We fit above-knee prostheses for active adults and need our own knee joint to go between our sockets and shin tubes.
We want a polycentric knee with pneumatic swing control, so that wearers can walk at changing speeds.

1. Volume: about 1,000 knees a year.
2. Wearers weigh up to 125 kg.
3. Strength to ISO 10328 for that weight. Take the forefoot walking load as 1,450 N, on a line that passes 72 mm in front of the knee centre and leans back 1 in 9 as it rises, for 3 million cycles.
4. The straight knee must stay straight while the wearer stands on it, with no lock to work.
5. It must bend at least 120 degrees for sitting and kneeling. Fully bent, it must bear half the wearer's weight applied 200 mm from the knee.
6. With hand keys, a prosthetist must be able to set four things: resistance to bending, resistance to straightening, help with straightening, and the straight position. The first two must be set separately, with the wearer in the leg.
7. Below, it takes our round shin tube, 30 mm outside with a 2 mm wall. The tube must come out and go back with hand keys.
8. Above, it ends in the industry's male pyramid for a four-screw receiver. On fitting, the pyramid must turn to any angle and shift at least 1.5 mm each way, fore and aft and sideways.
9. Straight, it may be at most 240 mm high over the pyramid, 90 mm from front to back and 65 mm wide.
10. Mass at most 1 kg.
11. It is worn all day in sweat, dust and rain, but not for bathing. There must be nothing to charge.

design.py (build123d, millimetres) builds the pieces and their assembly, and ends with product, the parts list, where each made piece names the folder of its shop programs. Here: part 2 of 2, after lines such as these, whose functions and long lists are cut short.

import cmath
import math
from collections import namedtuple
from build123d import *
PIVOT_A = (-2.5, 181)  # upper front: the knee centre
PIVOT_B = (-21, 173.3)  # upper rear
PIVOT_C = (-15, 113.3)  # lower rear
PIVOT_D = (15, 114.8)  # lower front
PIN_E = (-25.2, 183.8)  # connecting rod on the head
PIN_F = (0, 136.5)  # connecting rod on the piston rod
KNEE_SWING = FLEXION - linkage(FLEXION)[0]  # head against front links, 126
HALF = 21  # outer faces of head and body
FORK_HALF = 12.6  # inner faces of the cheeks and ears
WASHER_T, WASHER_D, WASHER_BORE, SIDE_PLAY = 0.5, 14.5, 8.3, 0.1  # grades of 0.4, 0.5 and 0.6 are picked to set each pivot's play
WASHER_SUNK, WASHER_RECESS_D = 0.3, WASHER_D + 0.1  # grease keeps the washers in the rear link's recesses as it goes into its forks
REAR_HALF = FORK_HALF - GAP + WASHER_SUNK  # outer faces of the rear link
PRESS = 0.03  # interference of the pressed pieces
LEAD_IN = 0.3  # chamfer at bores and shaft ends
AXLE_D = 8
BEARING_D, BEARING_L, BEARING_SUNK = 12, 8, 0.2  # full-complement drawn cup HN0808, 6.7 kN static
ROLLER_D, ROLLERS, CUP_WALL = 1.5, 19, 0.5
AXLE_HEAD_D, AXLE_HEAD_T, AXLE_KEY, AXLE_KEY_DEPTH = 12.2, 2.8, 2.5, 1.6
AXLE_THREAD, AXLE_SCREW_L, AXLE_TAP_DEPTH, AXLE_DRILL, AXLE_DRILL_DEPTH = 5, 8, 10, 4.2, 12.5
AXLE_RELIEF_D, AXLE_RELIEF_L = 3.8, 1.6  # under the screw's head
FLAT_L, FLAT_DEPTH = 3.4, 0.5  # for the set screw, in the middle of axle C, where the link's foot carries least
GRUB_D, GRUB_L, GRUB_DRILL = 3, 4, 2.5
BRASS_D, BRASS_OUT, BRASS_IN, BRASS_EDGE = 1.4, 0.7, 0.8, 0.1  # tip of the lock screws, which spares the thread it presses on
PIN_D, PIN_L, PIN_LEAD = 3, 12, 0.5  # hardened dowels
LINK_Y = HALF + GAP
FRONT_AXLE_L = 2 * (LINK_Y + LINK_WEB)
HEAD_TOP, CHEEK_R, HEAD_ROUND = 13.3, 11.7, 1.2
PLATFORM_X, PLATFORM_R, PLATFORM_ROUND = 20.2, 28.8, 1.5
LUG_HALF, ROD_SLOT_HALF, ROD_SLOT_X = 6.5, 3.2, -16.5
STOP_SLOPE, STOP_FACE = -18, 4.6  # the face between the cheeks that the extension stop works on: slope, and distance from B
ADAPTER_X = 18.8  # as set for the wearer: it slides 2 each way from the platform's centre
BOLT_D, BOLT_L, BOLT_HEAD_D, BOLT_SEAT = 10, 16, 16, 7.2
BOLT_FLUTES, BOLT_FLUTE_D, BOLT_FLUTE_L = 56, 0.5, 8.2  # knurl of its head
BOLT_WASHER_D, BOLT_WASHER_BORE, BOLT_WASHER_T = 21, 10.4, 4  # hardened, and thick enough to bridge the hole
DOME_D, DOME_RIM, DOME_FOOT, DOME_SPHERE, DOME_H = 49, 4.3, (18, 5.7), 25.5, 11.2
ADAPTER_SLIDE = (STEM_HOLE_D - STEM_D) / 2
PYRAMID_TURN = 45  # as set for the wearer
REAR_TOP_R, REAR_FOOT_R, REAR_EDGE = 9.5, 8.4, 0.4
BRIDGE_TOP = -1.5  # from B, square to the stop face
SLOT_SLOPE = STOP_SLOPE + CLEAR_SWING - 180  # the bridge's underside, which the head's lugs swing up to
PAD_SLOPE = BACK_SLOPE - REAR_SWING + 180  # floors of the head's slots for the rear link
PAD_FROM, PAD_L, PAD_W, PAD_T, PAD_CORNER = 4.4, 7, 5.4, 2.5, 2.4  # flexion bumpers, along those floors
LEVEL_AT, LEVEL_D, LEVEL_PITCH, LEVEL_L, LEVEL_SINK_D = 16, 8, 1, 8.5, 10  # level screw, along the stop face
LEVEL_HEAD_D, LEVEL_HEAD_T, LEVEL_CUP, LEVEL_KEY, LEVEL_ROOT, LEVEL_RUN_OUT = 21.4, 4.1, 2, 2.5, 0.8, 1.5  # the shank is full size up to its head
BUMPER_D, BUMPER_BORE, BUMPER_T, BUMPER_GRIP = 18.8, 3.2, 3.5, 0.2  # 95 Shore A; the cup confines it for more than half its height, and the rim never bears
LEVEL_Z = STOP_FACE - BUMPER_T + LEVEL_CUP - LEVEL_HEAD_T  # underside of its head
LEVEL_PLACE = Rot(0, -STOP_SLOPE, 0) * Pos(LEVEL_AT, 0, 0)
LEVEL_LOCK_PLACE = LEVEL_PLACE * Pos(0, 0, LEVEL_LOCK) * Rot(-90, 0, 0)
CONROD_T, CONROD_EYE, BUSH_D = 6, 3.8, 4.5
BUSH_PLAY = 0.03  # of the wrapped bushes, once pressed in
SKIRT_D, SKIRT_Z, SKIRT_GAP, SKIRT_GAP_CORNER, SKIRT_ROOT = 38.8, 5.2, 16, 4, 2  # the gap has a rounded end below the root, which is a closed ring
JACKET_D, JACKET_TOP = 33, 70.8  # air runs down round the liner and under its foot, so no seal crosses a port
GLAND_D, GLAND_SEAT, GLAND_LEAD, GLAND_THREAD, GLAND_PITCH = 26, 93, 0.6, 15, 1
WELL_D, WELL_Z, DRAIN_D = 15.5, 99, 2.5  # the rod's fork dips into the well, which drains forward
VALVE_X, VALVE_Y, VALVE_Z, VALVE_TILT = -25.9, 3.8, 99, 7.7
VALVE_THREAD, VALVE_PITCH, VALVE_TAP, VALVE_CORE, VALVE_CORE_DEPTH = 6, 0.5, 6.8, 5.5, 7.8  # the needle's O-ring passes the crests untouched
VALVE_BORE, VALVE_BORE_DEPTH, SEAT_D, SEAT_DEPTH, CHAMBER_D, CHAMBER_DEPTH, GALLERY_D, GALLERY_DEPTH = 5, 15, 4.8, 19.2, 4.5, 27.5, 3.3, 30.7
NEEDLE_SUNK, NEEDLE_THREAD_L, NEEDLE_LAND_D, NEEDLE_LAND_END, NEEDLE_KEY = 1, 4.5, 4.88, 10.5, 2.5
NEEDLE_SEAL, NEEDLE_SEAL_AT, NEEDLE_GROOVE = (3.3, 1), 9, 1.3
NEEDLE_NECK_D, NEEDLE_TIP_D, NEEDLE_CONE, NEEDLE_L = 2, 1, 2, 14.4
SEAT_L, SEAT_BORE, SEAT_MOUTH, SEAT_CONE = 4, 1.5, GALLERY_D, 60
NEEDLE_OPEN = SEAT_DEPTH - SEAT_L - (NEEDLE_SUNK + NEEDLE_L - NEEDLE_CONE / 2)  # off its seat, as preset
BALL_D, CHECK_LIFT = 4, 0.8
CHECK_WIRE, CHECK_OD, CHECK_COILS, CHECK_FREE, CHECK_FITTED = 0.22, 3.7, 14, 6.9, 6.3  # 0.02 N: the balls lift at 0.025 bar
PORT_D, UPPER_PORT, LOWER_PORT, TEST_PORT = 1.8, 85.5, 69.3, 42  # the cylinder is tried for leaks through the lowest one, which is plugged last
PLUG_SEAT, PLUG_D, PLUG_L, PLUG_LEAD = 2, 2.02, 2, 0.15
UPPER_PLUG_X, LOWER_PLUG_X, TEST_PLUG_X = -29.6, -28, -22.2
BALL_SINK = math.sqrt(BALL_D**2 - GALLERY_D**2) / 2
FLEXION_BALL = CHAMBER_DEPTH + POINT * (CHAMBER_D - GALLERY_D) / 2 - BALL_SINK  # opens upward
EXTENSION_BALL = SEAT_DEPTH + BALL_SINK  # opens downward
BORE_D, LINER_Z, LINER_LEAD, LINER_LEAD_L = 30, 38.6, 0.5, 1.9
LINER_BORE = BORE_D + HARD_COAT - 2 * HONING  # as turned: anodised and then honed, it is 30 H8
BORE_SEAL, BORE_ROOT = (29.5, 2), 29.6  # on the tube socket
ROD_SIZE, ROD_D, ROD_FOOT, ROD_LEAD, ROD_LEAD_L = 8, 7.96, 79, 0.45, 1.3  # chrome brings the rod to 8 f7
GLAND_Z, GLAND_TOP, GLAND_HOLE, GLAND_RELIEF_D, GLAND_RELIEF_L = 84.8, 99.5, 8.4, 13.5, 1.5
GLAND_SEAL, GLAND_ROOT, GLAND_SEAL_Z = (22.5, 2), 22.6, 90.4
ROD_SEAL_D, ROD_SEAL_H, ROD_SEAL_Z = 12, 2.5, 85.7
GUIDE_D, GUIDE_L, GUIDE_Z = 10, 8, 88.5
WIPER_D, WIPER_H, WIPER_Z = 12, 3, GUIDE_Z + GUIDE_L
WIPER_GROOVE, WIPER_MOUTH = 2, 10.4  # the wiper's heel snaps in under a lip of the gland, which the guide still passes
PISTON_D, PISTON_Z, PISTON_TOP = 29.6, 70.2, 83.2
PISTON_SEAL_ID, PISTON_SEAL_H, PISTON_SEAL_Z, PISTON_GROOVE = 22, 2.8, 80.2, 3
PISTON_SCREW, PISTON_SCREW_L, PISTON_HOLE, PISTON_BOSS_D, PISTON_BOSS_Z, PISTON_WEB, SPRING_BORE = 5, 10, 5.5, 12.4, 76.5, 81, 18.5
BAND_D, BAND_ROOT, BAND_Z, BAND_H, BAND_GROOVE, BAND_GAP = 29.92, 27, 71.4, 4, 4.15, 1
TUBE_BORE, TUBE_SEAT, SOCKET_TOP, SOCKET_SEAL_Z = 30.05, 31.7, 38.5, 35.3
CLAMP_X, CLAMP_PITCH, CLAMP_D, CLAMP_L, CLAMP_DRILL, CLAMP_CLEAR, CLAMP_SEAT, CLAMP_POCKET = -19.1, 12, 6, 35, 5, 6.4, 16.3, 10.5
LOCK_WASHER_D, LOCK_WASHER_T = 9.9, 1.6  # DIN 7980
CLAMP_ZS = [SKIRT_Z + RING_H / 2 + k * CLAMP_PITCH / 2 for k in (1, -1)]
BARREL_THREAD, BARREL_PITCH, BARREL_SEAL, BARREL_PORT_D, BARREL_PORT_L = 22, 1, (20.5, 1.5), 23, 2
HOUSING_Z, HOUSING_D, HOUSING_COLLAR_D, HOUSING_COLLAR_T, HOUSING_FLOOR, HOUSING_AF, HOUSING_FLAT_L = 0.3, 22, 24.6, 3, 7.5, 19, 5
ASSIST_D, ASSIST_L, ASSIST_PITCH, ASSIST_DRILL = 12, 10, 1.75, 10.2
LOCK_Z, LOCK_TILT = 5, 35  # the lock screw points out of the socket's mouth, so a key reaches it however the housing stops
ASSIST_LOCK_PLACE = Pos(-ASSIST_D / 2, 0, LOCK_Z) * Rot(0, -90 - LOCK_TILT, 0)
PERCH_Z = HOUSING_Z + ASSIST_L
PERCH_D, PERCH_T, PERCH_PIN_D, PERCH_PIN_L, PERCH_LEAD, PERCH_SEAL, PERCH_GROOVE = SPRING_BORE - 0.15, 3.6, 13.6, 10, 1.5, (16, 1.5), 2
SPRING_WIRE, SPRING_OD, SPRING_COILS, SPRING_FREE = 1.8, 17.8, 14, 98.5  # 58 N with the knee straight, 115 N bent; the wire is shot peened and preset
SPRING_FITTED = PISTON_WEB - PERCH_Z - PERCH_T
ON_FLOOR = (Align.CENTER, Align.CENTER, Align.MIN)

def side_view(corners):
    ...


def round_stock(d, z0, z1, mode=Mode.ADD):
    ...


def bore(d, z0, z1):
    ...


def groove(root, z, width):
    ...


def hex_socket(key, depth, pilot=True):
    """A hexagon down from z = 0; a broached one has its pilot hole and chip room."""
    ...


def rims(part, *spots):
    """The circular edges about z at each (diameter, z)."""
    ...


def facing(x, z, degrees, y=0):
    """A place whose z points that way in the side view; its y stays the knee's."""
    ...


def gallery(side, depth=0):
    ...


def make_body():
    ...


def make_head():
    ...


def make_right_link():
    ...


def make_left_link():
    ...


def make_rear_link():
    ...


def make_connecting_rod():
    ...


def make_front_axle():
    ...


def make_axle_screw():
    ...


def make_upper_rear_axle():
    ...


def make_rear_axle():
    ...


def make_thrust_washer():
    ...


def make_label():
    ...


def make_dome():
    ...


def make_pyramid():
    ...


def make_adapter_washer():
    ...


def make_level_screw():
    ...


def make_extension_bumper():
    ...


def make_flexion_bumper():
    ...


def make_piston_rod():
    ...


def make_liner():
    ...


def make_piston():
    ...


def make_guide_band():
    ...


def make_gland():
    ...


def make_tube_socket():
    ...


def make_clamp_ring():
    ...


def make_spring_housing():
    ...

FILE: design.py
def make_spring_seat():
    with BuildPart() as seat:
        round_stock(PERCH_D, 0, PERCH_T)
        round_stock(PERCH_PIN_D, PERCH_T, PERCH_T + PERCH_PIN_L)
        chamfer(rims(seat, (PERCH_PIN_D, PERCH_T + PERCH_PIN_L)), PERCH_LEAD)
        groove(PERCH_SEAL[0], PERCH_T / 2, PERCH_GROOVE)
    return seat.part


def make_valve_needle():
    with BuildPart() as needle:
        round_stock(VALVE_THREAD, -NEEDLE_THREAD_L, 0)
        round_stock(NEEDLE_LAND_D, -NEEDLE_LAND_END, -NEEDLE_THREAD_L)
        round_stock(NEEDLE_NECK_D, NEEDLE_CONE - NEEDLE_L, -NEEDLE_LAND_END)
        with Locations((0, 0, -NEEDLE_L)):
            Cone(NEEDLE_TIP_D / 2, NEEDLE_NECK_D / 2, NEEDLE_CONE, align=ON_FLOOR)
        chamfer(rims(needle, (VALVE_THREAD, 0), (VALVE_THREAD, -NEEDLE_THREAD_L)), LEAD_IN)
        groove(NEEDLE_SEAL[0], -NEEDLE_SEAL_AT, NEEDLE_GROOVE)
        add(hex_socket(NEEDLE_KEY, NEEDLE_KEY), mode=Mode.SUBTRACT)
    return needle.part


def make_valve_seat():
    with BuildPart() as seat:
        round_stock(SEAT_D + PRESS, 0, SEAT_L)
        Hole(SEAT_BORE / 2)
        Cone(SEAT_MOUTH / 2, 0, SEAT_MOUTH / 2 / math.tan(math.radians(SEAT_CONE / 2)), align=ON_FLOOR, mode=Mode.SUBTRACT)
        chamfer(rims(seat, (SEAT_D + PRESS, 0)), 0.1)
    return seat.part


def make_port_plug():
    with BuildPart() as plug:
        round_stock(PLUG_D, -PLUG_L, 0)
        chamfer(rims(plug, (PLUG_D, -PLUG_L)), PLUG_LEAD)
    return plug.part


def coil_spring(outer, wire, length):
    with BuildPart() as spring:
        round_stock(outer, 0, length)
        Hole(outer / 2 - wire)
    return spring.part


def make_assist_spring():
    return coil_spring(SPRING_OD, SPRING_WIRE, SPRING_FITTED)


def make_check_spring():
    return coil_spring(CHECK_OD, CHECK_WIRE, CHECK_FITTED)


# ---- Bought pieces
def make_bearing_cup():
    with BuildPart() as cup:
        Cylinder(BEARING_D / 2, BEARING_L)
        fillet(cup.edges().filter_by(GeomType.CIRCLE), 0.8 * CUP_WALL)  # drawn and rolled over
        Cylinder(BEARING_D / 2 - CUP_WALL, BEARING_L - 2 * CUP_WALL, mode=Mode.SUBTRACT)
        Cylinder(AXLE_D / 2 + 0.2 * ROLLER_D, BEARING_L, mode=Mode.SUBTRACT)  # the lips keep the needles in
    return Pos(0, 0, BEARING_L / 2) * cup.part


def make_bearing_needles():
    middle, room = (AXLE_D + ROLLER_D) / 2, BEARING_L - 2 * CUP_WALL
    with BuildPart() as needles:
        Cylinder(middle + 0.1 * ROLLER_D, room / 2)  # the needles lie side by side in grease
        Cylinder(middle - 0.1 * ROLLER_D, room, mode=Mode.SUBTRACT)
        with PolarLocations(middle, ROLLERS):
            Cylinder(ROLLER_D / 2 - 0.01, room - 0.2)
    return Pos(0, 0, BEARING_L / 2) * needles.part


def wrapped_bush(shaft, outer, length):
    with BuildPart() as bush:
        round_stock(outer, 0, length)
        chamfer(bush.edges().filter_by(GeomType.CIRCLE), 0.1 * (outer - shaft))
        Hole((shaft + BUSH_PLAY) / 2)
        Box(outer, 0.1, 3 * length, align=(Align.MIN, Align.CENTER, Align.CENTER), mode=Mode.SUBTRACT)  # its joint
    return bush.part


def lip_ring(inner, outer, height, section):
    """A seal as fitted; its section is given in shares of its width and height."""
    with BuildPart() as seal:
        revolve(side_view([((inner + across * (outer - inner)) / 2, rise * height) for across, rise in section]), Axis.Z)
    return seal.part


def make_rod_seal():
    return lip_ring(ROD_D, ROD_SEAL_D, ROD_SEAL_H, [(0.5, 0.55), (0.3, 1), (0.12, 1), (0, 0.82), (0.05, 0.4), (0.02, 0.06), (0.07, 0), (0.93, 0), (0.98, 0.06), (0.95, 0.4), (1, 0.82), (0.88, 1), (0.7, 1)])


def make_rod_wiper():
    return lip_ring(ROD_D, WIPER_D, WIPER_H, [(0.25, 0), (0.9, 0), (1, 0.08), (1, 0.65), (0.55, 0.65), (0.55, 0.78), (0.15, 1), (0, 1), (0, 0.9), (0.25, 0.6)])


def make_piston_seal():
    return lip_ring(PISTON_SEAL_ID, LINER_BORE, PISTON_SEAL_H, [(0, 0), (0.6, 0), (0.7, 0.2), (0.95, 0), (1, 0.05), (1, 0.2), (0.88, 0.5), (1, 0.8), (1, 0.95), (0.95, 1), (0.7, 0.8), (0.6, 1), (0, 1)])


def make_o_ring(inside, cord):
    with BuildPart() as ring:
        Torus((inside + cord) / 2, cord / 2)
    return ring.part


def make_cap_screw(d, length, head, key):
    with BuildPart() as screw:
        round_stock(head, 0, d)
        round_stock(d, -length, 0)
        chamfer(rims(screw, (head, d), (d, -length)), min(0.1 * d, 0.6))
        add(Pos(0, 0, d) * hex_socket(key, 0.55 * d, pilot=False), mode=Mode.SUBTRACT)
    return screw.part


def make_adapter_bolt():
    with BuildPart() as bolt:
        add(make_cap_screw(BOLT_D, BOLT_L, BOLT_HEAD_D, 8))
        with PolarLocations(BOLT_HEAD_D / 2, BOLT_FLUTES):
            Box(BOLT_FLUTE_D / math.sqrt(2), BOLT_FLUTE_D / math.sqrt(2), BOLT_FLUTE_L, rotation=(0, 0, 45), align=ON_FLOOR, mode=Mode.SUBTRACT)
    return bolt.part


def make_set_screw(d, length, key):
    with BuildPart() as screw:
        round_stock(d, -length, 0)
        chamfer(rims(screw, (d, -length)), min(0.12 * d, 0.6))
        add(hex_socket(key, 0.39 * min(length, d + 1), pilot=False), mode=Mode.SUBTRACT)
    return screw.part


def make_lock_screw():
    with BuildPart() as screw:
        round_stock(GRUB_D, BRASS_OUT, GRUB_L)
        chamfer(screw.edges().filter_by(GeomType.CIRCLE), 0.1 * GRUB_D)
        bore(BRASS_D, BRASS_OUT, BRASS_OUT + BRASS_IN)
        add(Pos(0, 0, GRUB_L) * hex_socket(1.5, 1.2, pilot=False), mode=Mode.SUBTRACT)
    return screw.part


def make_lock_tip():
    with BuildPart() as tip:
        round_stock(BRASS_D, 0, BRASS_OUT + BRASS_IN)
        chamfer(rims(tip, (BRASS_D, 0)), BRASS_EDGE)
    return tip.part


def make_lock_washer():
    with BuildPart() as washer:
        round_stock(LOCK_WASHER_D, 0, LOCK_WASHER_T)
        Hole(LOCK_WASHER_D / 2 - LOCK_WASHER_T)
        with Locations(Pos(LOCK_WASHER_D / 2, 0, LOCK_WASHER_T / 2) * Rot(30, 0, 0)):
            Box(LOCK_WASHER_D / 2, 0.3, 4 * LOCK_WASHER_T, mode=Mode.SUBTRACT)
    return washer.part


def make_dowel():
    with BuildPart() as pin:
        round_stock(PIN_D, PIN_LEAD, PIN_L)
        fillet(pin.edges().sort_by(Axis.Z)[-1], 0.08 * PIN_D)
        Cone(PIN_D / 2 - PIN_LEAD * math.tan(math.radians(15)), PIN_D / 2, PIN_LEAD, align=ON_FLOOR)
    return pin.part


def make_ball():
    with BuildPart() as ball:
        Sphere(BALL_D / 2)
    return ball.part


def at(pivot, y=0):
    return Pos(pivot[0], y, pivot[1])


def outward(pivot, side, y):
    """A place on a pivot's axis, y from the middle, whose z points out to that side (-1: the wearer's right)."""
    return at(pivot, side * y) * Rot(-90 * side, 0, 0)


def up(z):
    return Pos(0, 0, z)


SIDES = (-1, 1)
PIVOTS = (PIVOT_A, PIVOT_B, PIVOT_C, PIVOT_D)
FRONT_PIVOTS = (PIVOT_A, PIVOT_D)
STOP_PLACE, PAD_PLACE = facing(*PIVOT_B, STOP_SLOPE + 90), facing(*PIVOT_B, PAD_SLOPE + 90)
ADAPTER_PLACE = at(PIVOT_A) * Pos(ADAPTER_X, 0, HEAD_TOP)
BOLT_PLACE = at(PIVOT_A) * Pos(ADAPTER_X, 0, BOLT_SEAT) * Rot(180, 0, 0)
TURNED_OVER = Rot(180, 0, 0)

if __name__ == "__main__":
    cup, needles, washer, label = make_bearing_cup(), make_bearing_needles(), make_thrust_washer(), make_label()
    front_axle, axle_screw, bush, pad = make_front_axle(), make_axle_screw(), wrapped_bush(PIN_D, BUSH_D, CONROD_T), make_flexion_bumper()
    needle, seat, plug, ball, check_spring = make_valve_needle(), make_valve_seat(), make_port_plug(), make_ball(), make_check_spring()
    pin, needle_seal = make_dowel(), make_o_ring(*NEEDLE_SEAL)
    grub, clamp_screw = make_set_screw(GRUB_D, GRUB_L, 1.5), make_cap_screw(CLAMP_D, CLAMP_L, 10, 5)
    lock_screw, lock_tip, lock_washer = make_lock_screw(), make_lock_tip(), make_lock_washer()
    lock_places = [at(PIVOT_B) * LEVEL_LOCK_PLACE * up(LEVEL_D / 2), ASSIST_LOCK_PLACE * up((BRASS_D / 2 - BRASS_EDGE) * math.tan(math.radians(LOCK_TILT)))]
    bearing_places = [outward(pivot, side, HALF - BEARING_SUNK - BEARING_L) for pivot in PIVOTS for side in SIDES]
    washer_places = [outward(pivot, side, HALF + SIDE_PLAY / 2 if pivot in FRONT_PIVOTS else REAR_HALF - WASHER_SUNK) for pivot in PIVOTS for side in SIDES]
    plug_places = [facing(x, z, 180, side * VALVE_Y) for x, z in ((UPPER_PLUG_X, UPPER_PORT), (LOWER_PLUG_X, LOWER_PORT)) for side in SIDES] + [facing(TEST_PLUG_X, TEST_PORT, 180)]
    assembly = Compound(children=[
        make_body(),  # Body-1
        at(PIVOT_A) * make_head(),  # Head-1
        outward(PIVOT_A, -1, LINK_Y) * make_right_link(),  # Right link-1
        outward(PIVOT_A, -1, -LINK_Y) * make_left_link(),  # Left link-1
        at(PIVOT_B) * make_rear_link(),  # Rear link-1
        *[place * cup for place in bearing_places],  # Bearing cup
        *[place * needles for place in bearing_places],  # Bearing needles
        *[place * washer for place in washer_places],  # Thrust washer
        *[outward(pivot, -1, FRONT_AXLE_L / 2) * front_axle for pivot in FRONT_PIVOTS],  # Front axle
        *[outward(pivot, 1, FRONT_AXLE_L / 2) * axle_screw for pivot in FRONT_PIVOTS],  # Axle screw
        *[outward(pivot, side, FRONT_AXLE_L / 2 + AXLE_HEAD_T) * label for pivot in FRONT_PIVOTS for side in SIDES],  # Label
        outward(PIVOT_B, 1, 0) * make_upper_rear_axle(),  # Upper rear axle-1
        outward(PIVOT_C, 1, 0) * Rot(0, 0, 180 - SLOT_SLOPE) * make_rear_axle(),  # Rear axle-1
        facing(*PIVOT_C, SLOT_SLOPE + 180) * up(AXLE_D / 2 - FLAT_DEPTH + GRUB_L) * grub,  # Set screw-1
        *[place * lock_screw for place in lock_places],  # Lock screw
        *[place * lock_tip for place in lock_places],  # Lock tip
        STOP_PLACE * Pos(LEVEL_AT, 0, LEVEL_Z) * make_level_screw(),  # Level screw-1
        STOP_PLACE * Pos(LEVEL_AT, 0, STOP_FACE - BUMPER_T) * make_extension_bumper(),  # Extension bumper-1

        *[PAD_PLACE * Pos(-PAD_FROM - PAD_L / 2, side * (LUG_HALF + FORK_HALF) / 2, REAR_TOP_R) * pad for side in SIDES],  # Flexion bumper
        ADAPTER_PLACE * make_dome(),  # Dome-1
        ADAPTER_PLACE * Rot(0, 0, PYRAMID_TURN) * make_pyramid(),  # Pyramid-1
        BOLT_PLACE * make_adapter_washer(),  # Adapter washer-1
        BOLT_PLACE * up(BOLT_WASHER_T) * make_adapter_bolt(),  # Adapter bolt-1
        outward(PIN_E, -1, -CONROD_T / 2) * make_connecting_rod(),  # Connecting rod-1
        *[outward(eye, -1, -CONROD_T / 2) * bush for eye in (PIN_E, PIN_F)],  # Rod bush
        outward(PIN_E, 1, -PIN_L / 2) * pin,  # Upper rod pin-1
        outward(PIN_F, 1, -PIN_L / 2) * pin,  # Lower rod pin-1
        up(LINER_Z) * make_liner(),  # Liner-1
        at(PIN_F) * make_piston_rod(),  # Piston rod-1
        up(PISTON_Z) * make_piston(),  # Piston-1
        up(BAND_Z) * make_guide_band(),  # Guide band-1
        up(PISTON_SEAL_Z - PISTON_SEAL_H / 2) * make_piston_seal(),  # Piston seal-1
        up(PISTON_BOSS_Z) * TURNED_OVER * make_cap_screw(PISTON_SCREW, PISTON_SCREW_L, 8.5, 4),  # Piston screw-1
        up(GLAND_Z) * make_gland(),  # Gland-1
        up(GLAND_SEAL_Z) * make_o_ring(*GLAND_SEAL),  # Gland seal-1
        up(GUIDE_Z) * TURNED_OVER * make_rod_seal(),  # Rod seal-1
        up(GUIDE_Z) * wrapped_bush(ROD_SIZE, GUIDE_D, GUIDE_L),  # Rod guide-1
        up(WIPER_Z) * make_rod_wiper(),  # Rod wiper-1
        *[gallery(side, NEEDLE_SUNK) * needle for side in SIDES],  # Valve needle
        *[gallery(side, NEEDLE_SUNK + NEEDLE_SEAL_AT) * needle_seal for side in SIDES],  # Needle seal
        *[gallery(side, SEAT_DEPTH) * seat for side in SIDES],  # Valve seat
        *[gallery(side, depth) * ball for side, depth in zip(SIDES, (FLEXION_BALL, EXTENSION_BALL))],  # Check ball
        *[gallery(side, depth + CHECK_FITTED) * check_spring for side, depth in zip(SIDES, (SEAT_DEPTH + 0.03, EXTENSION_BALL + BALL_SINK))],  # Check spring
        *[place * plug for place in plug_places],  # Port plug
        make_tube_socket(),  # Tube socket-1
        up(SOCKET_SEAL_Z) * make_o_ring(*BORE_SEAL),  # Bore seal-1
        up(SKIRT_Z) * make_clamp_ring(),  # Clamp ring-1
        *[outward((CLAMP_X, z), 1, CLAMP_SEAT) * lock_washer for z in CLAMP_ZS],  # Clamp washer
        *[outward((CLAMP_X, z), 1, CLAMP_SEAT + LOCK_WASHER_T) * clamp_screw for z in CLAMP_ZS],  # Clamp screw
        make_spring_housing(),  # Spring housing-1
        up(TUBE_SEAT + BARREL_PORT_L / 2) * make_o_ring(*BARREL_SEAL),  # Housing seal-1
        up(PERCH_Z) * make_spring_seat(),  # Spring seat-1
        up(PERCH_Z + PERCH_T / 2) * make_o_ring(*PERCH_SEAL),  # Seat seal-1
        up(PERCH_Z + PERCH_T) * make_assist_spring(),  # Assist spring-1
        up(HOUSING_Z) * TURNED_OVER * make_set_screw(ASSIST_D, ASSIST_L, 6),  # Assist screw-1
    ])

    def point(place):
        return list(place.position)

    def way(place):
        return list(Plane(place).z_dir)

    def copies(name, *numbers):
        return [f"{name}-{n}" for n in numbers]

    def made(folder, material, finish, **more):
        return {"folder": folder, "material": material, "finish": finish, **more}

    def thread(male, d, pitch, start, end):
        return {"male": male, "d": d, "pitch": pitch, "from": point(start), "to": point(end)}

    def o_ring(size):
        return {"bought": f"ORING {size[0]}x{size[1]}", "material": "rubber NBR", "finish": "black rubber"}

    def lip_seal(name, grams):
        return {"bought": name, "material": "rubber NBR", "finish": "black rubber", "grams": grams}

    def put(names, direction, travel):
        return {"put": names, "from": direction, "travel": travel}

    def bearings(*numbers):
        return [put([f"Bearing cup-{n}", f"Bearing needles-{n}"], RIGHT if n % 2 else LEFT, 10) for n in numbers]

    UP, DOWN, RIGHT, LEFT, FRONT, BACK = [0, 0, 1], [0, 0, -1], [0, -1, 0], [0, 1, 0], [1, 0, 0], [-1, 0, 0]
    VALVE_WAY, STOP_WAY = way(gallery(1)), way(STOP_PLACE)
    ALLOY, CHAMPAGNE, GREEN = "aluminium 7075-T6", "#e2ddd2 anodised aluminium", "#2f7d3c anodised aluminium"
    BEARING = "full-complement drawn cup needle bearing HN0808, 8 x 12 x 8"
    LINED = "mild steel strip with sintered bronze and PTFE lining"
    LOCK = f"set screw with brass tip M{GRUB_D} x {GRUB_L}, socket 1.5"
    DOWEL = {"bought": f"hardened dowel pin {PIN_D} m6 x {PIN_L}, steel, ISO 8734", "material": "hardened steel, 60 HRC", "finish": "ground steel", "grams": 0.66}
    VALVES, VALVE_SHUT = [("flexion", -1, 1), ("extension", 1, 2)], -360 * NEEDLE_OPEN / VALVE_PITCH
    LEVEL_LOW, ASSIST_LOW = 360 * (BRIDGE_TOP - LEVEL_Z) / LEVEL_PITCH, 360 * (HOUSING_FLOOR - PERCH_Z) / ASSIST_PITCH
    ADAPTER_ENDS = [PLATFORM_X - ADAPTER_X + side * ADAPTER_SLIDE for side in SIDES]

    # The knee is passive: it has no motor, supply, board, sensor or cable. The wearer's thigh drives it.
    product = {
        "name": "Four-bar pneumatic prosthetic knee",
        "yearly": 1000,
        "part_of": "above-knee prosthesis",
        "stands": False,
        "mounted": ["Tube socket-1"],  # on the shin tube; in swing the knee hangs from its pyramid instead
        "pieces": {
            "Body": made("body", ALLOY, CHAMPAGNE, threads=[*[thread(False, VALVE_THREAD, VALVE_PITCH, gallery(side), gallery(side, VALVE_TAP)) for side in SIDES],
                                                            thread(False, GLAND_THREAD, GLAND_PITCH, up(GLAND_SEAT), up(WELL_Z))]),
            "Head": made("head", ALLOY, CHAMPAGNE),
            "Right link": made("right_link", ALLOY, GREEN),
            "Left link": made("left_link", ALLOY, GREEN),
            "Rear link": made("rear_link", ALLOY, CHAMPAGNE, threads=[thread(False, LEVEL_D, LEVEL_PITCH, LEVEL_PLACE * up(BRIDGE_TOP), LEVEL_PLACE * up(-9))]),
            "Front axle": made("front_axle", "case-hardening steel 16MnCr5", "blackened steel", threads=[thread(False, AXLE_THREAD, 0.8, up(-FRONT_AXLE_L), up(AXLE_TAP_DEPTH - FRONT_AXLE_L))]),
            "Axle screw": made("axle_screw", "stainless steel 303", "stainless steel", threads=[thread(True, AXLE_THREAD, 0.8, up(-AXLE_RELIEF_L), up(-AXLE_SCREW_L))]),
            "Upper rear axle": made("upper_rear_axle", "bearing steel 100Cr6", "#6b6466 steel"),
            "Rear axle": made("rear_axle", "bearing steel 100Cr6", "#6b6466 steel"),
            "Thrust washer": made("thrust_washer", "phosphor bronze", "bronze"),
            "Label": made("label", "PET", "white plastic"),
            "Level screw": made("level_screw", "stainless steel 420", "stainless steel", threads=[thread(True, LEVEL_D, LEVEL_PITCH, up(-LEVEL_RUN_OUT), up(-LEVEL_L))]),
            "Extension bumper": made("extension_bumper", "TPU", "black rubber"),
            "Flexion bumper": made("flexion_bumper", "TPU", "black rubber"),
            "Dome": made("dome", "stainless steel 420", "#57525a steel"),
            "Pyramid": made("pyramid", "stainless steel 420", "#8d7f78 steel"),
            "Adapter washer": made("adapter_washer", "alloy steel 42CrMo4", "zinc steel"),
            "Connecting rod": made("connecting_rod", "wear steel 450 HB", "#8a8480 steel"),
            "Liner": made("liner", "aluminium 6061-T6", "#6f6f68 anodised aluminium"),
            "Piston rod": made("piston_rod", "alloy steel 42CrMo4", "#5a5250 steel"),
            "Piston": made("piston", ALLOY, "aluminium"),
            "Guide band": made("guide_band", "PTFE", "white plastic", flexible=True),
            "Gland": made("gland", "aluminium 6061-T6", "aluminium", threads=[thread(True, GLAND_THREAD, GLAND_PITCH, up(GLAND_SEAT + GLAND_RELIEF_L - GLAND_Z), up(GLAND_TOP - GLAND_Z))]),
            "Valve needle": made("valve_needle", "brass C360", "nickel", threads=[thread(True, VALVE_THREAD, VALVE_PITCH, up(0), up(-NEEDLE_THREAD_L))]),
            "Valve seat": made("valve_seat", "brass C360", "brass"),
            "Check spring": made("check_spring", "stainless steel 304", "stainless steel"),
            "Port plug": made("port_plug", "brass C360", "brass"),
            "Tube socket": made("tube_socket", ALLOY, GREEN, threads=[thread(False, BARREL_THREAD, BARREL_PITCH, up(TUBE_SEAT + BARREL_PORT_L), up(SOCKET_TOP))]),
            "Clamp ring": made("clamp_ring", ALLOY, "#5fae6c anodised aluminium"),
            "Spring housing": made("spring_housing", "aluminium 6061-T6", "aluminium", threads=[thread(True, BARREL_THREAD, BARREL_PITCH, up(TUBE_SEAT + BARREL_PORT_L), up(SOCKET_TOP))]),
            "Spring seat": made("spring_seat", "acetal (POM)", "white plastic"),
            "Assist spring": made("assist_spring", "spring steel", "steel"),
            "Bearing cup": {"bought": BEARING, "material": "case-hardened sheet steel", "finish": "#9a8b7e steel", "grams": 1.49},
            "Bearing needles": {"bought": BEARING, "material": "bearing steel 100Cr6", "finish": "blackened steel", "grams": 1.6},
            "Set screw": {"bought": f"ISO4026 M{GRUB_D}x{GRUB_L}", "material": "stainless steel A2"},
            "Lock screw": {"bought": LOCK, "material": "steel, 45H", "finish": "black steel", "grams": 0.12, "threads": [thread(True, GRUB_D, 0.5, up(BRASS_OUT), up(GRUB_L))]},
            "Lock tip": {"bought": LOCK, "material": "brass", "finish": "brass", "grams": 0.02},
            "Assist screw": {"bought": f"ISO4026 M{ASSIST_D}x{ASSIST_L}", "material": "stainless steel A2"},
            "Adapter bolt": {"bought": f"ISO4762 M{BOLT_D}x{BOLT_L}", "finish": "zinc steel"},
            "Piston screw": {"bought": f"ISO4762 M{PISTON_SCREW}x{PISTON_SCREW_L}", "material": "stainless steel A2"},
            "Clamp screw": {"bought": f"ISO4762 M{CLAMP_D}x{CLAMP_L}", "material": "steel, class 10.9", "finish": "zinc steel"},
            "Clamp washer": {"bought": "spring lock washer M6, DIN 7980, square section, 6.1 x 9.9 x 1.6", "material": "zinc steel", "finish": "zinc steel", "grams": 0.487},
            "Upper rod pin": DOWEL,
            "Lower rod pin": DOWEL,
            "Rod bush": {"bought": f"wrapped composite bush {PIN_D} x {BUSH_D} x {CONROD_T}", "material": LINED, "finish": "tin-plated steel", "grams": 0.4},
            "Rod guide": {"bought": f"wrapped composite bush {ROD_SIZE} x {GUIDE_D} x {GUIDE_L}", "material": LINED, "finish": "tin-plated steel", "grams": 1.7},
            "Check ball": {"bought": f"BALL {BALL_D}", "material": "stainless steel 420"},
            "Rod seal": lip_seal(f"pneumatic rod seal {ROD_SIZE} x {ROD_SEAL_D} x {ROD_SEAL_H}, low-friction u-cup, 16 bar", 0.14),
            "Rod wiper": lip_seal(f"snap-in pneumatic rod wiper {ROD_SIZE} x {WIPER_D} x {WIPER_GROOVE}/{WIPER_H}", 0.15),
            "Piston seal": lip_seal(f"pneumatic piston seal {BORE_D} x {PISTON_SEAL_ID} x {PISTON_SEAL_H}, low-friction double lip, 16 bar", 1),
            "Gland seal": o_ring(GLAND_SEAL),
            "Bore seal": o_ring(BORE_SEAL),
            "Needle seal": o_ring(NEEDLE_SEAL),
            "Housing seal": o_ring(BARREL_SEAL),
            "Seat seal": o_ring(PERCH_SEAL),
        },
        "bodies": {
            "shin": ["Body-1"],
            "front links": ["Right link-1", "Left link-1", *copies("Front axle", 1, 2), *copies("Axle screw", 1, 2), *copies("Label", 1, 2, 3, 4), *copies("Thrust washer", 1, 2, 7, 8), *copies("Bearing needles", 1, 2, 7, 8)],
            "head": ["Head-1", "Upper rod pin-1", *copies("Flexion bumper", 1, 2), *copies("Bearing cup", 1, 2, 3, 4)],
            "adapter": ["Dome-1", "Pyramid-1", "Adapter bolt-1", "Adapter washer-1"],
            "level screw": ["Level screw-1", "Extension bumper-1"],
            "rear link": ["Rear link-1", "Lock screw-1", "Lock tip-1", "Upper rear axle-1", "Rear axle-1", "Set screw-1", *copies("Thrust washer", 3, 4, 5, 6), *copies("Bearing needles", 3, 4, 5, 6)],
            "connecting rod": ["Connecting rod-1", *copies("Rod bush", 1, 2)],
            "piston": ["Piston rod-1", "Piston-1", "Guide band-1", "Piston screw-1", "Piston seal-1", "Lower rod pin-1"],
            **{f"{name} needle": [f"Valve needle-{n}", f"Needle seal-{n}"] for name, side, n in VALVES},
            **{f"{name} ball": [f"Check ball-{n}"] for name, side, n in VALVES},
            "spring seat": ["Assist screw-1", "Spring seat-1", "Seat seal-1"],  # the seat rides on the screw's tip without turning
        },
        "joins": [
            # Anaerobic retaining compound bonds and seals the liner, and the port plugs too; the gland and the axle, set, piston, clamp and adapter screws get thread locker
            *[[f"Bearing cup-{n}", "Head-1" if n < 5 else "Body-1", "press"] for n in range(1, 9)],
            *[[axle, link, "press"] for axle in copies("Front axle", 1, 2) for link in ("Right link-1", "Left link-1")],
            *[[f"Label-{n}", head, "glue"] for n, head in enumerate(["Front axle-1", "Axle screw-1", "Front axle-2", "Axle screw-2"], 1)],
            *[[name, "Head-1", "glue"] for name in copies("Flexion bumper", 1, 2)],
            *[[name, "Connecting rod-1", "press"] for name in copies("Rod bush", 1, 2)],
            *[[name, "Body-1", "press"] for name in [*copies("Valve seat", 1, 2), *copies("Port plug", 1, 2, 3, 4, 5)]],
            ["Liner-1", "Body-1", "glue"],
            ["Upper rear axle-1", "Rear link-1", "press"],
            ["Extension bumper-1", "Level screw-1", "snap"],
            ["Pyramid-1", "Dome-1", "press"],
            ["Upper rod pin-1", "Head-1", "press"],
            ["Lower rod pin-1", "Piston rod-1", "press"],
            ["Rod guide-1", "Gland-1", "press"],
            ["Rod wiper-1", "Gland-1", "snap"],
            ["Clamp ring-1", "Body-1", "clamp"],
        ],
        "joints": [
            {"name": "front pivot", "type": "hinge", "on": "shin", "moves": "front links", "at": point(at(PIVOT_D)), "axis": RIGHT},
            # 126 degrees here and 9 at the front pivot are the knee's 135 degrees of flexion
            {"name": "knee", "type": "hinge", "on": "front links", "moves": "head", "at": point(at(PIVOT_A)), "axis": RIGHT, "range": [0, round(KNEE_SWING, 1)]},
            {"name": "rear pivot", "type": "hinge", "on": "shin", "moves": "rear link", "at": point(at(PIVOT_C)), "axis": RIGHT},
            {"name": "rod pin", "type": "hinge", "on": "head", "moves": "connecting rod", "at": point(at(PIN_E)), "axis": RIGHT},
            {"name": "piston", "type": "slide", "on": "shin", "moves": "piston", "at": point(up(PISTON_TOP)), "axis": DOWN},
            # Needles, assist screw and level screw can be run right out for service; their ranges are those they work in
            *[{"name": f"{name} valve", "type": "screw", "on": "shin", "moves": f"{name} needle", "at": point(gallery(side)), "axis": VALVE_WAY, "pitch": VALVE_PITCH,
               "range": [VALVE_SHUT, 360], "holds_by": [f"Needle seal-{n}", "Body-1"]} for name, side, n in VALVES],
            *[{"name": f"{name} check", "type": "slide", "on": "shin", "moves": f"{name} ball", "at": point(gallery(side, CHAMBER_DEPTH)), "axis": [-side * v for v in VALVE_WAY],
               "range": [0, CHECK_LIFT], "holds_by": "load"} for name, side, n in VALVES],
            # The lock screws are slackened first: that of the assist through the socket's mouth, that of the level from the left
            {"name": "extension assist", "type": "screw", "on": "shin", "moves": "spring seat", "at": point(up(HOUSING_Z)), "axis": UP, "pitch": ASSIST_PITCH, "range": [ASSIST_LOW, 540],
             "holds_by": ["Lock tip-2", "Assist screw-1"]},
            {"name": "level", "type": "screw", "on": "rear link", "moves": "level screw", "at": point(at(PIVOT_B) * LEVEL_PLACE), "axis": STOP_WAY, "pitch": LEVEL_PITCH, "range": [LEVEL_LOW, 360],
             "after": {"knee": 100}, "holds_by": ["Lock tip-1", "Level screw-1"]},
            # With its bolt slackened the adapter slides as far to each side as it does fore and aft
            {"name": "adapter", "type": "turn-slide", "on": "head", "moves": "adapter", "at": point(ADAPTER_PLACE), "axis": FRONT, "about": UP, "range": {"slide": ADAPTER_ENDS, "turn": [-180, 180]},
             "holds_by": ["Dome-1", "Head-1"]},
        ],
        "drives": [],
        "tools": [{"on": "Pyramid-1", "at": point(ADAPTER_PLACE * up(DOME_H)), "payload_kg": 125}],  # no tool, but the wearer's socket
        "loops": [
            {"between": ["head", "rear link"], "at": point(at(PIVOT_B)), "axis": RIGHT},
            {"between": ["connecting rod", "piston"], "at": point(at(PIN_F)), "axis": RIGHT},
        ],
        "stops": [
            {"joint": "knee", "at": 0, "between": ["Extension bumper-1", "Head-1"]},
            {"joint": "knee", "at": round(KNEE_SWING, 1), "between": ["Flexion bumper-1", "Rear link-1"]},
            *[{"joint": f"{name} valve", "at": VALVE_SHUT, "between": [f"Valve needle-{n}", f"Valve seat-{n}"]} for name, side, n in VALVES],
            {"joint": "extension assist", "at": ASSIST_LOW, "between": ["Spring seat-1", "Spring housing-1"]},
            {"joint": "level", "at": LEVEL_LOW, "between": ["Level screw-1", "Rear link-1"]},
            *[{"joint": "adapter.slide", "at": end, "between": ["Pyramid-1", "Head-1"]} for end in ADAPTER_ENDS],
            {"joint": "flexion check", "at": 0, "between": ["Check ball-1", "Body-1"]},
            {"joint": "extension check", "at": 0, "between": ["Check ball-2", "Valve seat-2"]},
        ],
        "springs": [
            {"copy": "Assist spring-1", "from": ["spring seat", point(up(PERCH_Z + PERCH_T))], "to": ["piston", point(up(PISTON_WEB))]},
            {"copy": "Check spring-1", "from": ["shin", point(gallery(-1, SEAT_DEPTH))], "to": ["flexion ball", point(gallery(-1, SEAT_DEPTH + CHECK_FITTED))]},
            {"copy": "Check spring-2", "from": ["shin", point(gallery(1, EXTENSION_BALL + BALL_SINK + CHECK_FITTED))], "to": ["extension ball", point(gallery(1, EXTENSION_BALL + BALL_SINK))]},
        ],
        "order": [
            {"put": ["Body-1"]},
            *bearings(5, 6, 7, 8),
            put(["Check ball-1", "Check spring-2"], VALVE_WAY, 35),
            put(["Check spring-1", "Check ball-2"], VALVE_WAY, 35),
            put(copies("Valve seat", 1, 2), VALVE_WAY, 28),
            *[step for name, side, n in VALVES for step in ({"group": f"{name} needle", "steps": [{"put": [f"Valve needle-{n}"]}, put([f"Needle seal-{n}"], [-v for v in VALVE_WAY], 12)]}, put([f"@{name} needle"], VALVE_WAY, 24))],
            put(copies("Port plug", 1, 2, 3, 4), BACK, 5),
            put(["Liner-1"], DOWN, 82),
            {"group": "gland", "steps": [{"put": ["Gland-1"]}, put(["Gland seal-1"], DOWN, 8), put(["Rod seal-1"], UP, 15), put(["Rod guide-1"], UP, 12), put(["Rod wiper-1"], UP, 4)]},
            put(["@gland"], DOWN, 98),
            put(["Piston rod-1"], UP, 50),
            {"group": "piston", "steps": [{"put": ["Piston-1"]}, put(["Piston seal-1"], UP, 6), put(["Guide band-1"], DOWN, 7)]},
            put(["@piston"], DOWN, 82),
            put(["Piston screw-1"], DOWN, 85),
            put(["Clamp ring-1"], DOWN, 28),
            {"group": "socket", "steps": [{"put": ["Tube socket-1"]}, put(["Bore seal-1"], UP, 6)]},
            put(["@socket"], DOWN, 38),
            put(copies("Clamp washer", 1, 2), LEFT, 8),
            put(copies("Clamp screw", 1, 2), LEFT, 42),
            {"group": "rear link", "steps": [
                {"put": ["Rear link-1"]}, put(["Level screw-1"], STOP_WAY, 20), put(["Extension bumper-1"], STOP_WAY, 10), put(["Lock screw-1", "Lock tip-1"], LEFT, 12),
                put(copies("Thrust washer", 3, 5), RIGHT, 3), put(copies("Thrust washer", 4, 6), LEFT, 3)]},
            put(["@rear link"], BACK, 30),
            put(["Rear axle-1"], LEFT, 44),
            put(["Set screw-1"], way(facing(0, 0, SLOT_SLOPE + 180)), 20),
            {"group": "connecting rod", "steps": [{"put": ["Connecting rod-1"]}, put(copies("Rod bush", 1, 2), LEFT, 8)]},
            put(["@connecting rod"], way(facing(0, 0, 130)), 65),
            put(["Lower rod pin-1"], LEFT, 20),
            {"group": "head", "steps": [{"put": ["Head-1"]}, *bearings(1, 2, 3, 4), put(copies("Flexion bumper", 1, 2), [-v for v in way(PAD_PLACE)], 28)]},
            put(["@head"], STOP_WAY, 35),
            put(["Upper rear axle-1"], LEFT, 44),
            put(["Upper rod pin-1"], LEFT, 30),
            {"group": "right link", "steps": [{"put": ["Right link-1"]}, put(copies("Front axle", 1, 2), RIGHT, 60), put(copies("Thrust washer", 1, 7), LEFT, 50)]},
            put(["@right link"], RIGHT, 56),
            put(copies("Thrust washer", 2, 8), LEFT, 12),
            put(["Left link-1"], LEFT, 12),
            put(copies("Axle screw", 1, 2), LEFT, 14),
            put(copies("Label", 1, 3), RIGHT, 4),
            put(copies("Label", 2, 4), LEFT, 4),
            {"group": "extension assist", "steps": [
                {"put": ["Spring housing-1"]}, put(["Housing seal-1"], UP, 10), put(["Assist screw-1"], DOWN, 12), put(["Lock screw-2", "Lock tip-2"], way(ASSIST_LOCK_PLACE), 8),
                {"group": "spring seat", "steps": [{"put": ["Spring seat-1"]}, put(["Seat seal-1"], DOWN, 5)]},
                put(["@spring seat"], UP, 32), put(["Assist spring-1"], UP, 26)]},
            put(["@extension assist"], DOWN, 84),
            put(["Port plug-5"], BACK, 5),
            {"group": "adapter", "steps": [{"put": ["Dome-1"]}, put(["Pyramid-1"], UP, 15)]},
            put(["@adapter"], UP, 5),
            {"group": "bolt", "steps": [{"put": ["Adapter bolt-1"]}, put(["Adapter washer-1"], UP, 22)]},
            put(["@bolt"], DOWN, 32),
        ],
        "show": [{"move": {"knee": 80}, "seconds": 0.7}, {"move": {"knee": 0}, "seconds": 0.7}, {"move": {"knee": 80}, "seconds": 0.7}, {"move": {"knee": 0}, "seconds": 0.7},
                 {"move": {"knee": round(KNEE_SWING, 1)}, "seconds": 1.8}, {"move": {"knee": 0}, "seconds": 1.6}],
        "carries": [{"on": ["Dome-1"], "newtons": 1230}],  # a wearer of 125 kg
        "spec": {"size": [79, None, 216], "grams": 900, "loads": [
            {"on": "Dome-1", "newtons": 1480, "way": way(facing(0, 0, -81)), "at": point(ADAPTER_PLACE * Pos(10, 0, DOME_H))},  # push-off, at 1.2 times the wearer's weight
            {"in": "Body-1", "bar": 12}], "flows": [
            {"of": "air", "bar": 12, "in": point(Pos(-JACKET_D / 2, side * VALVE_Y, ports[0])), "out": point(Pos(-JACKET_D / 2, side * VALVE_Y, ports[1])), "bore": 0.5,
             "open": {f"{name} valve": 360, f"{name} check": CHECK_LIFT}, "shut": {f"{name} valve": VALVE_SHUT}}
            for (name, side, n), ports in zip(VALVES, ((LOWER_PORT, UPPER_PORT), (UPPER_PORT, LOWER_PORT)))]},
    }
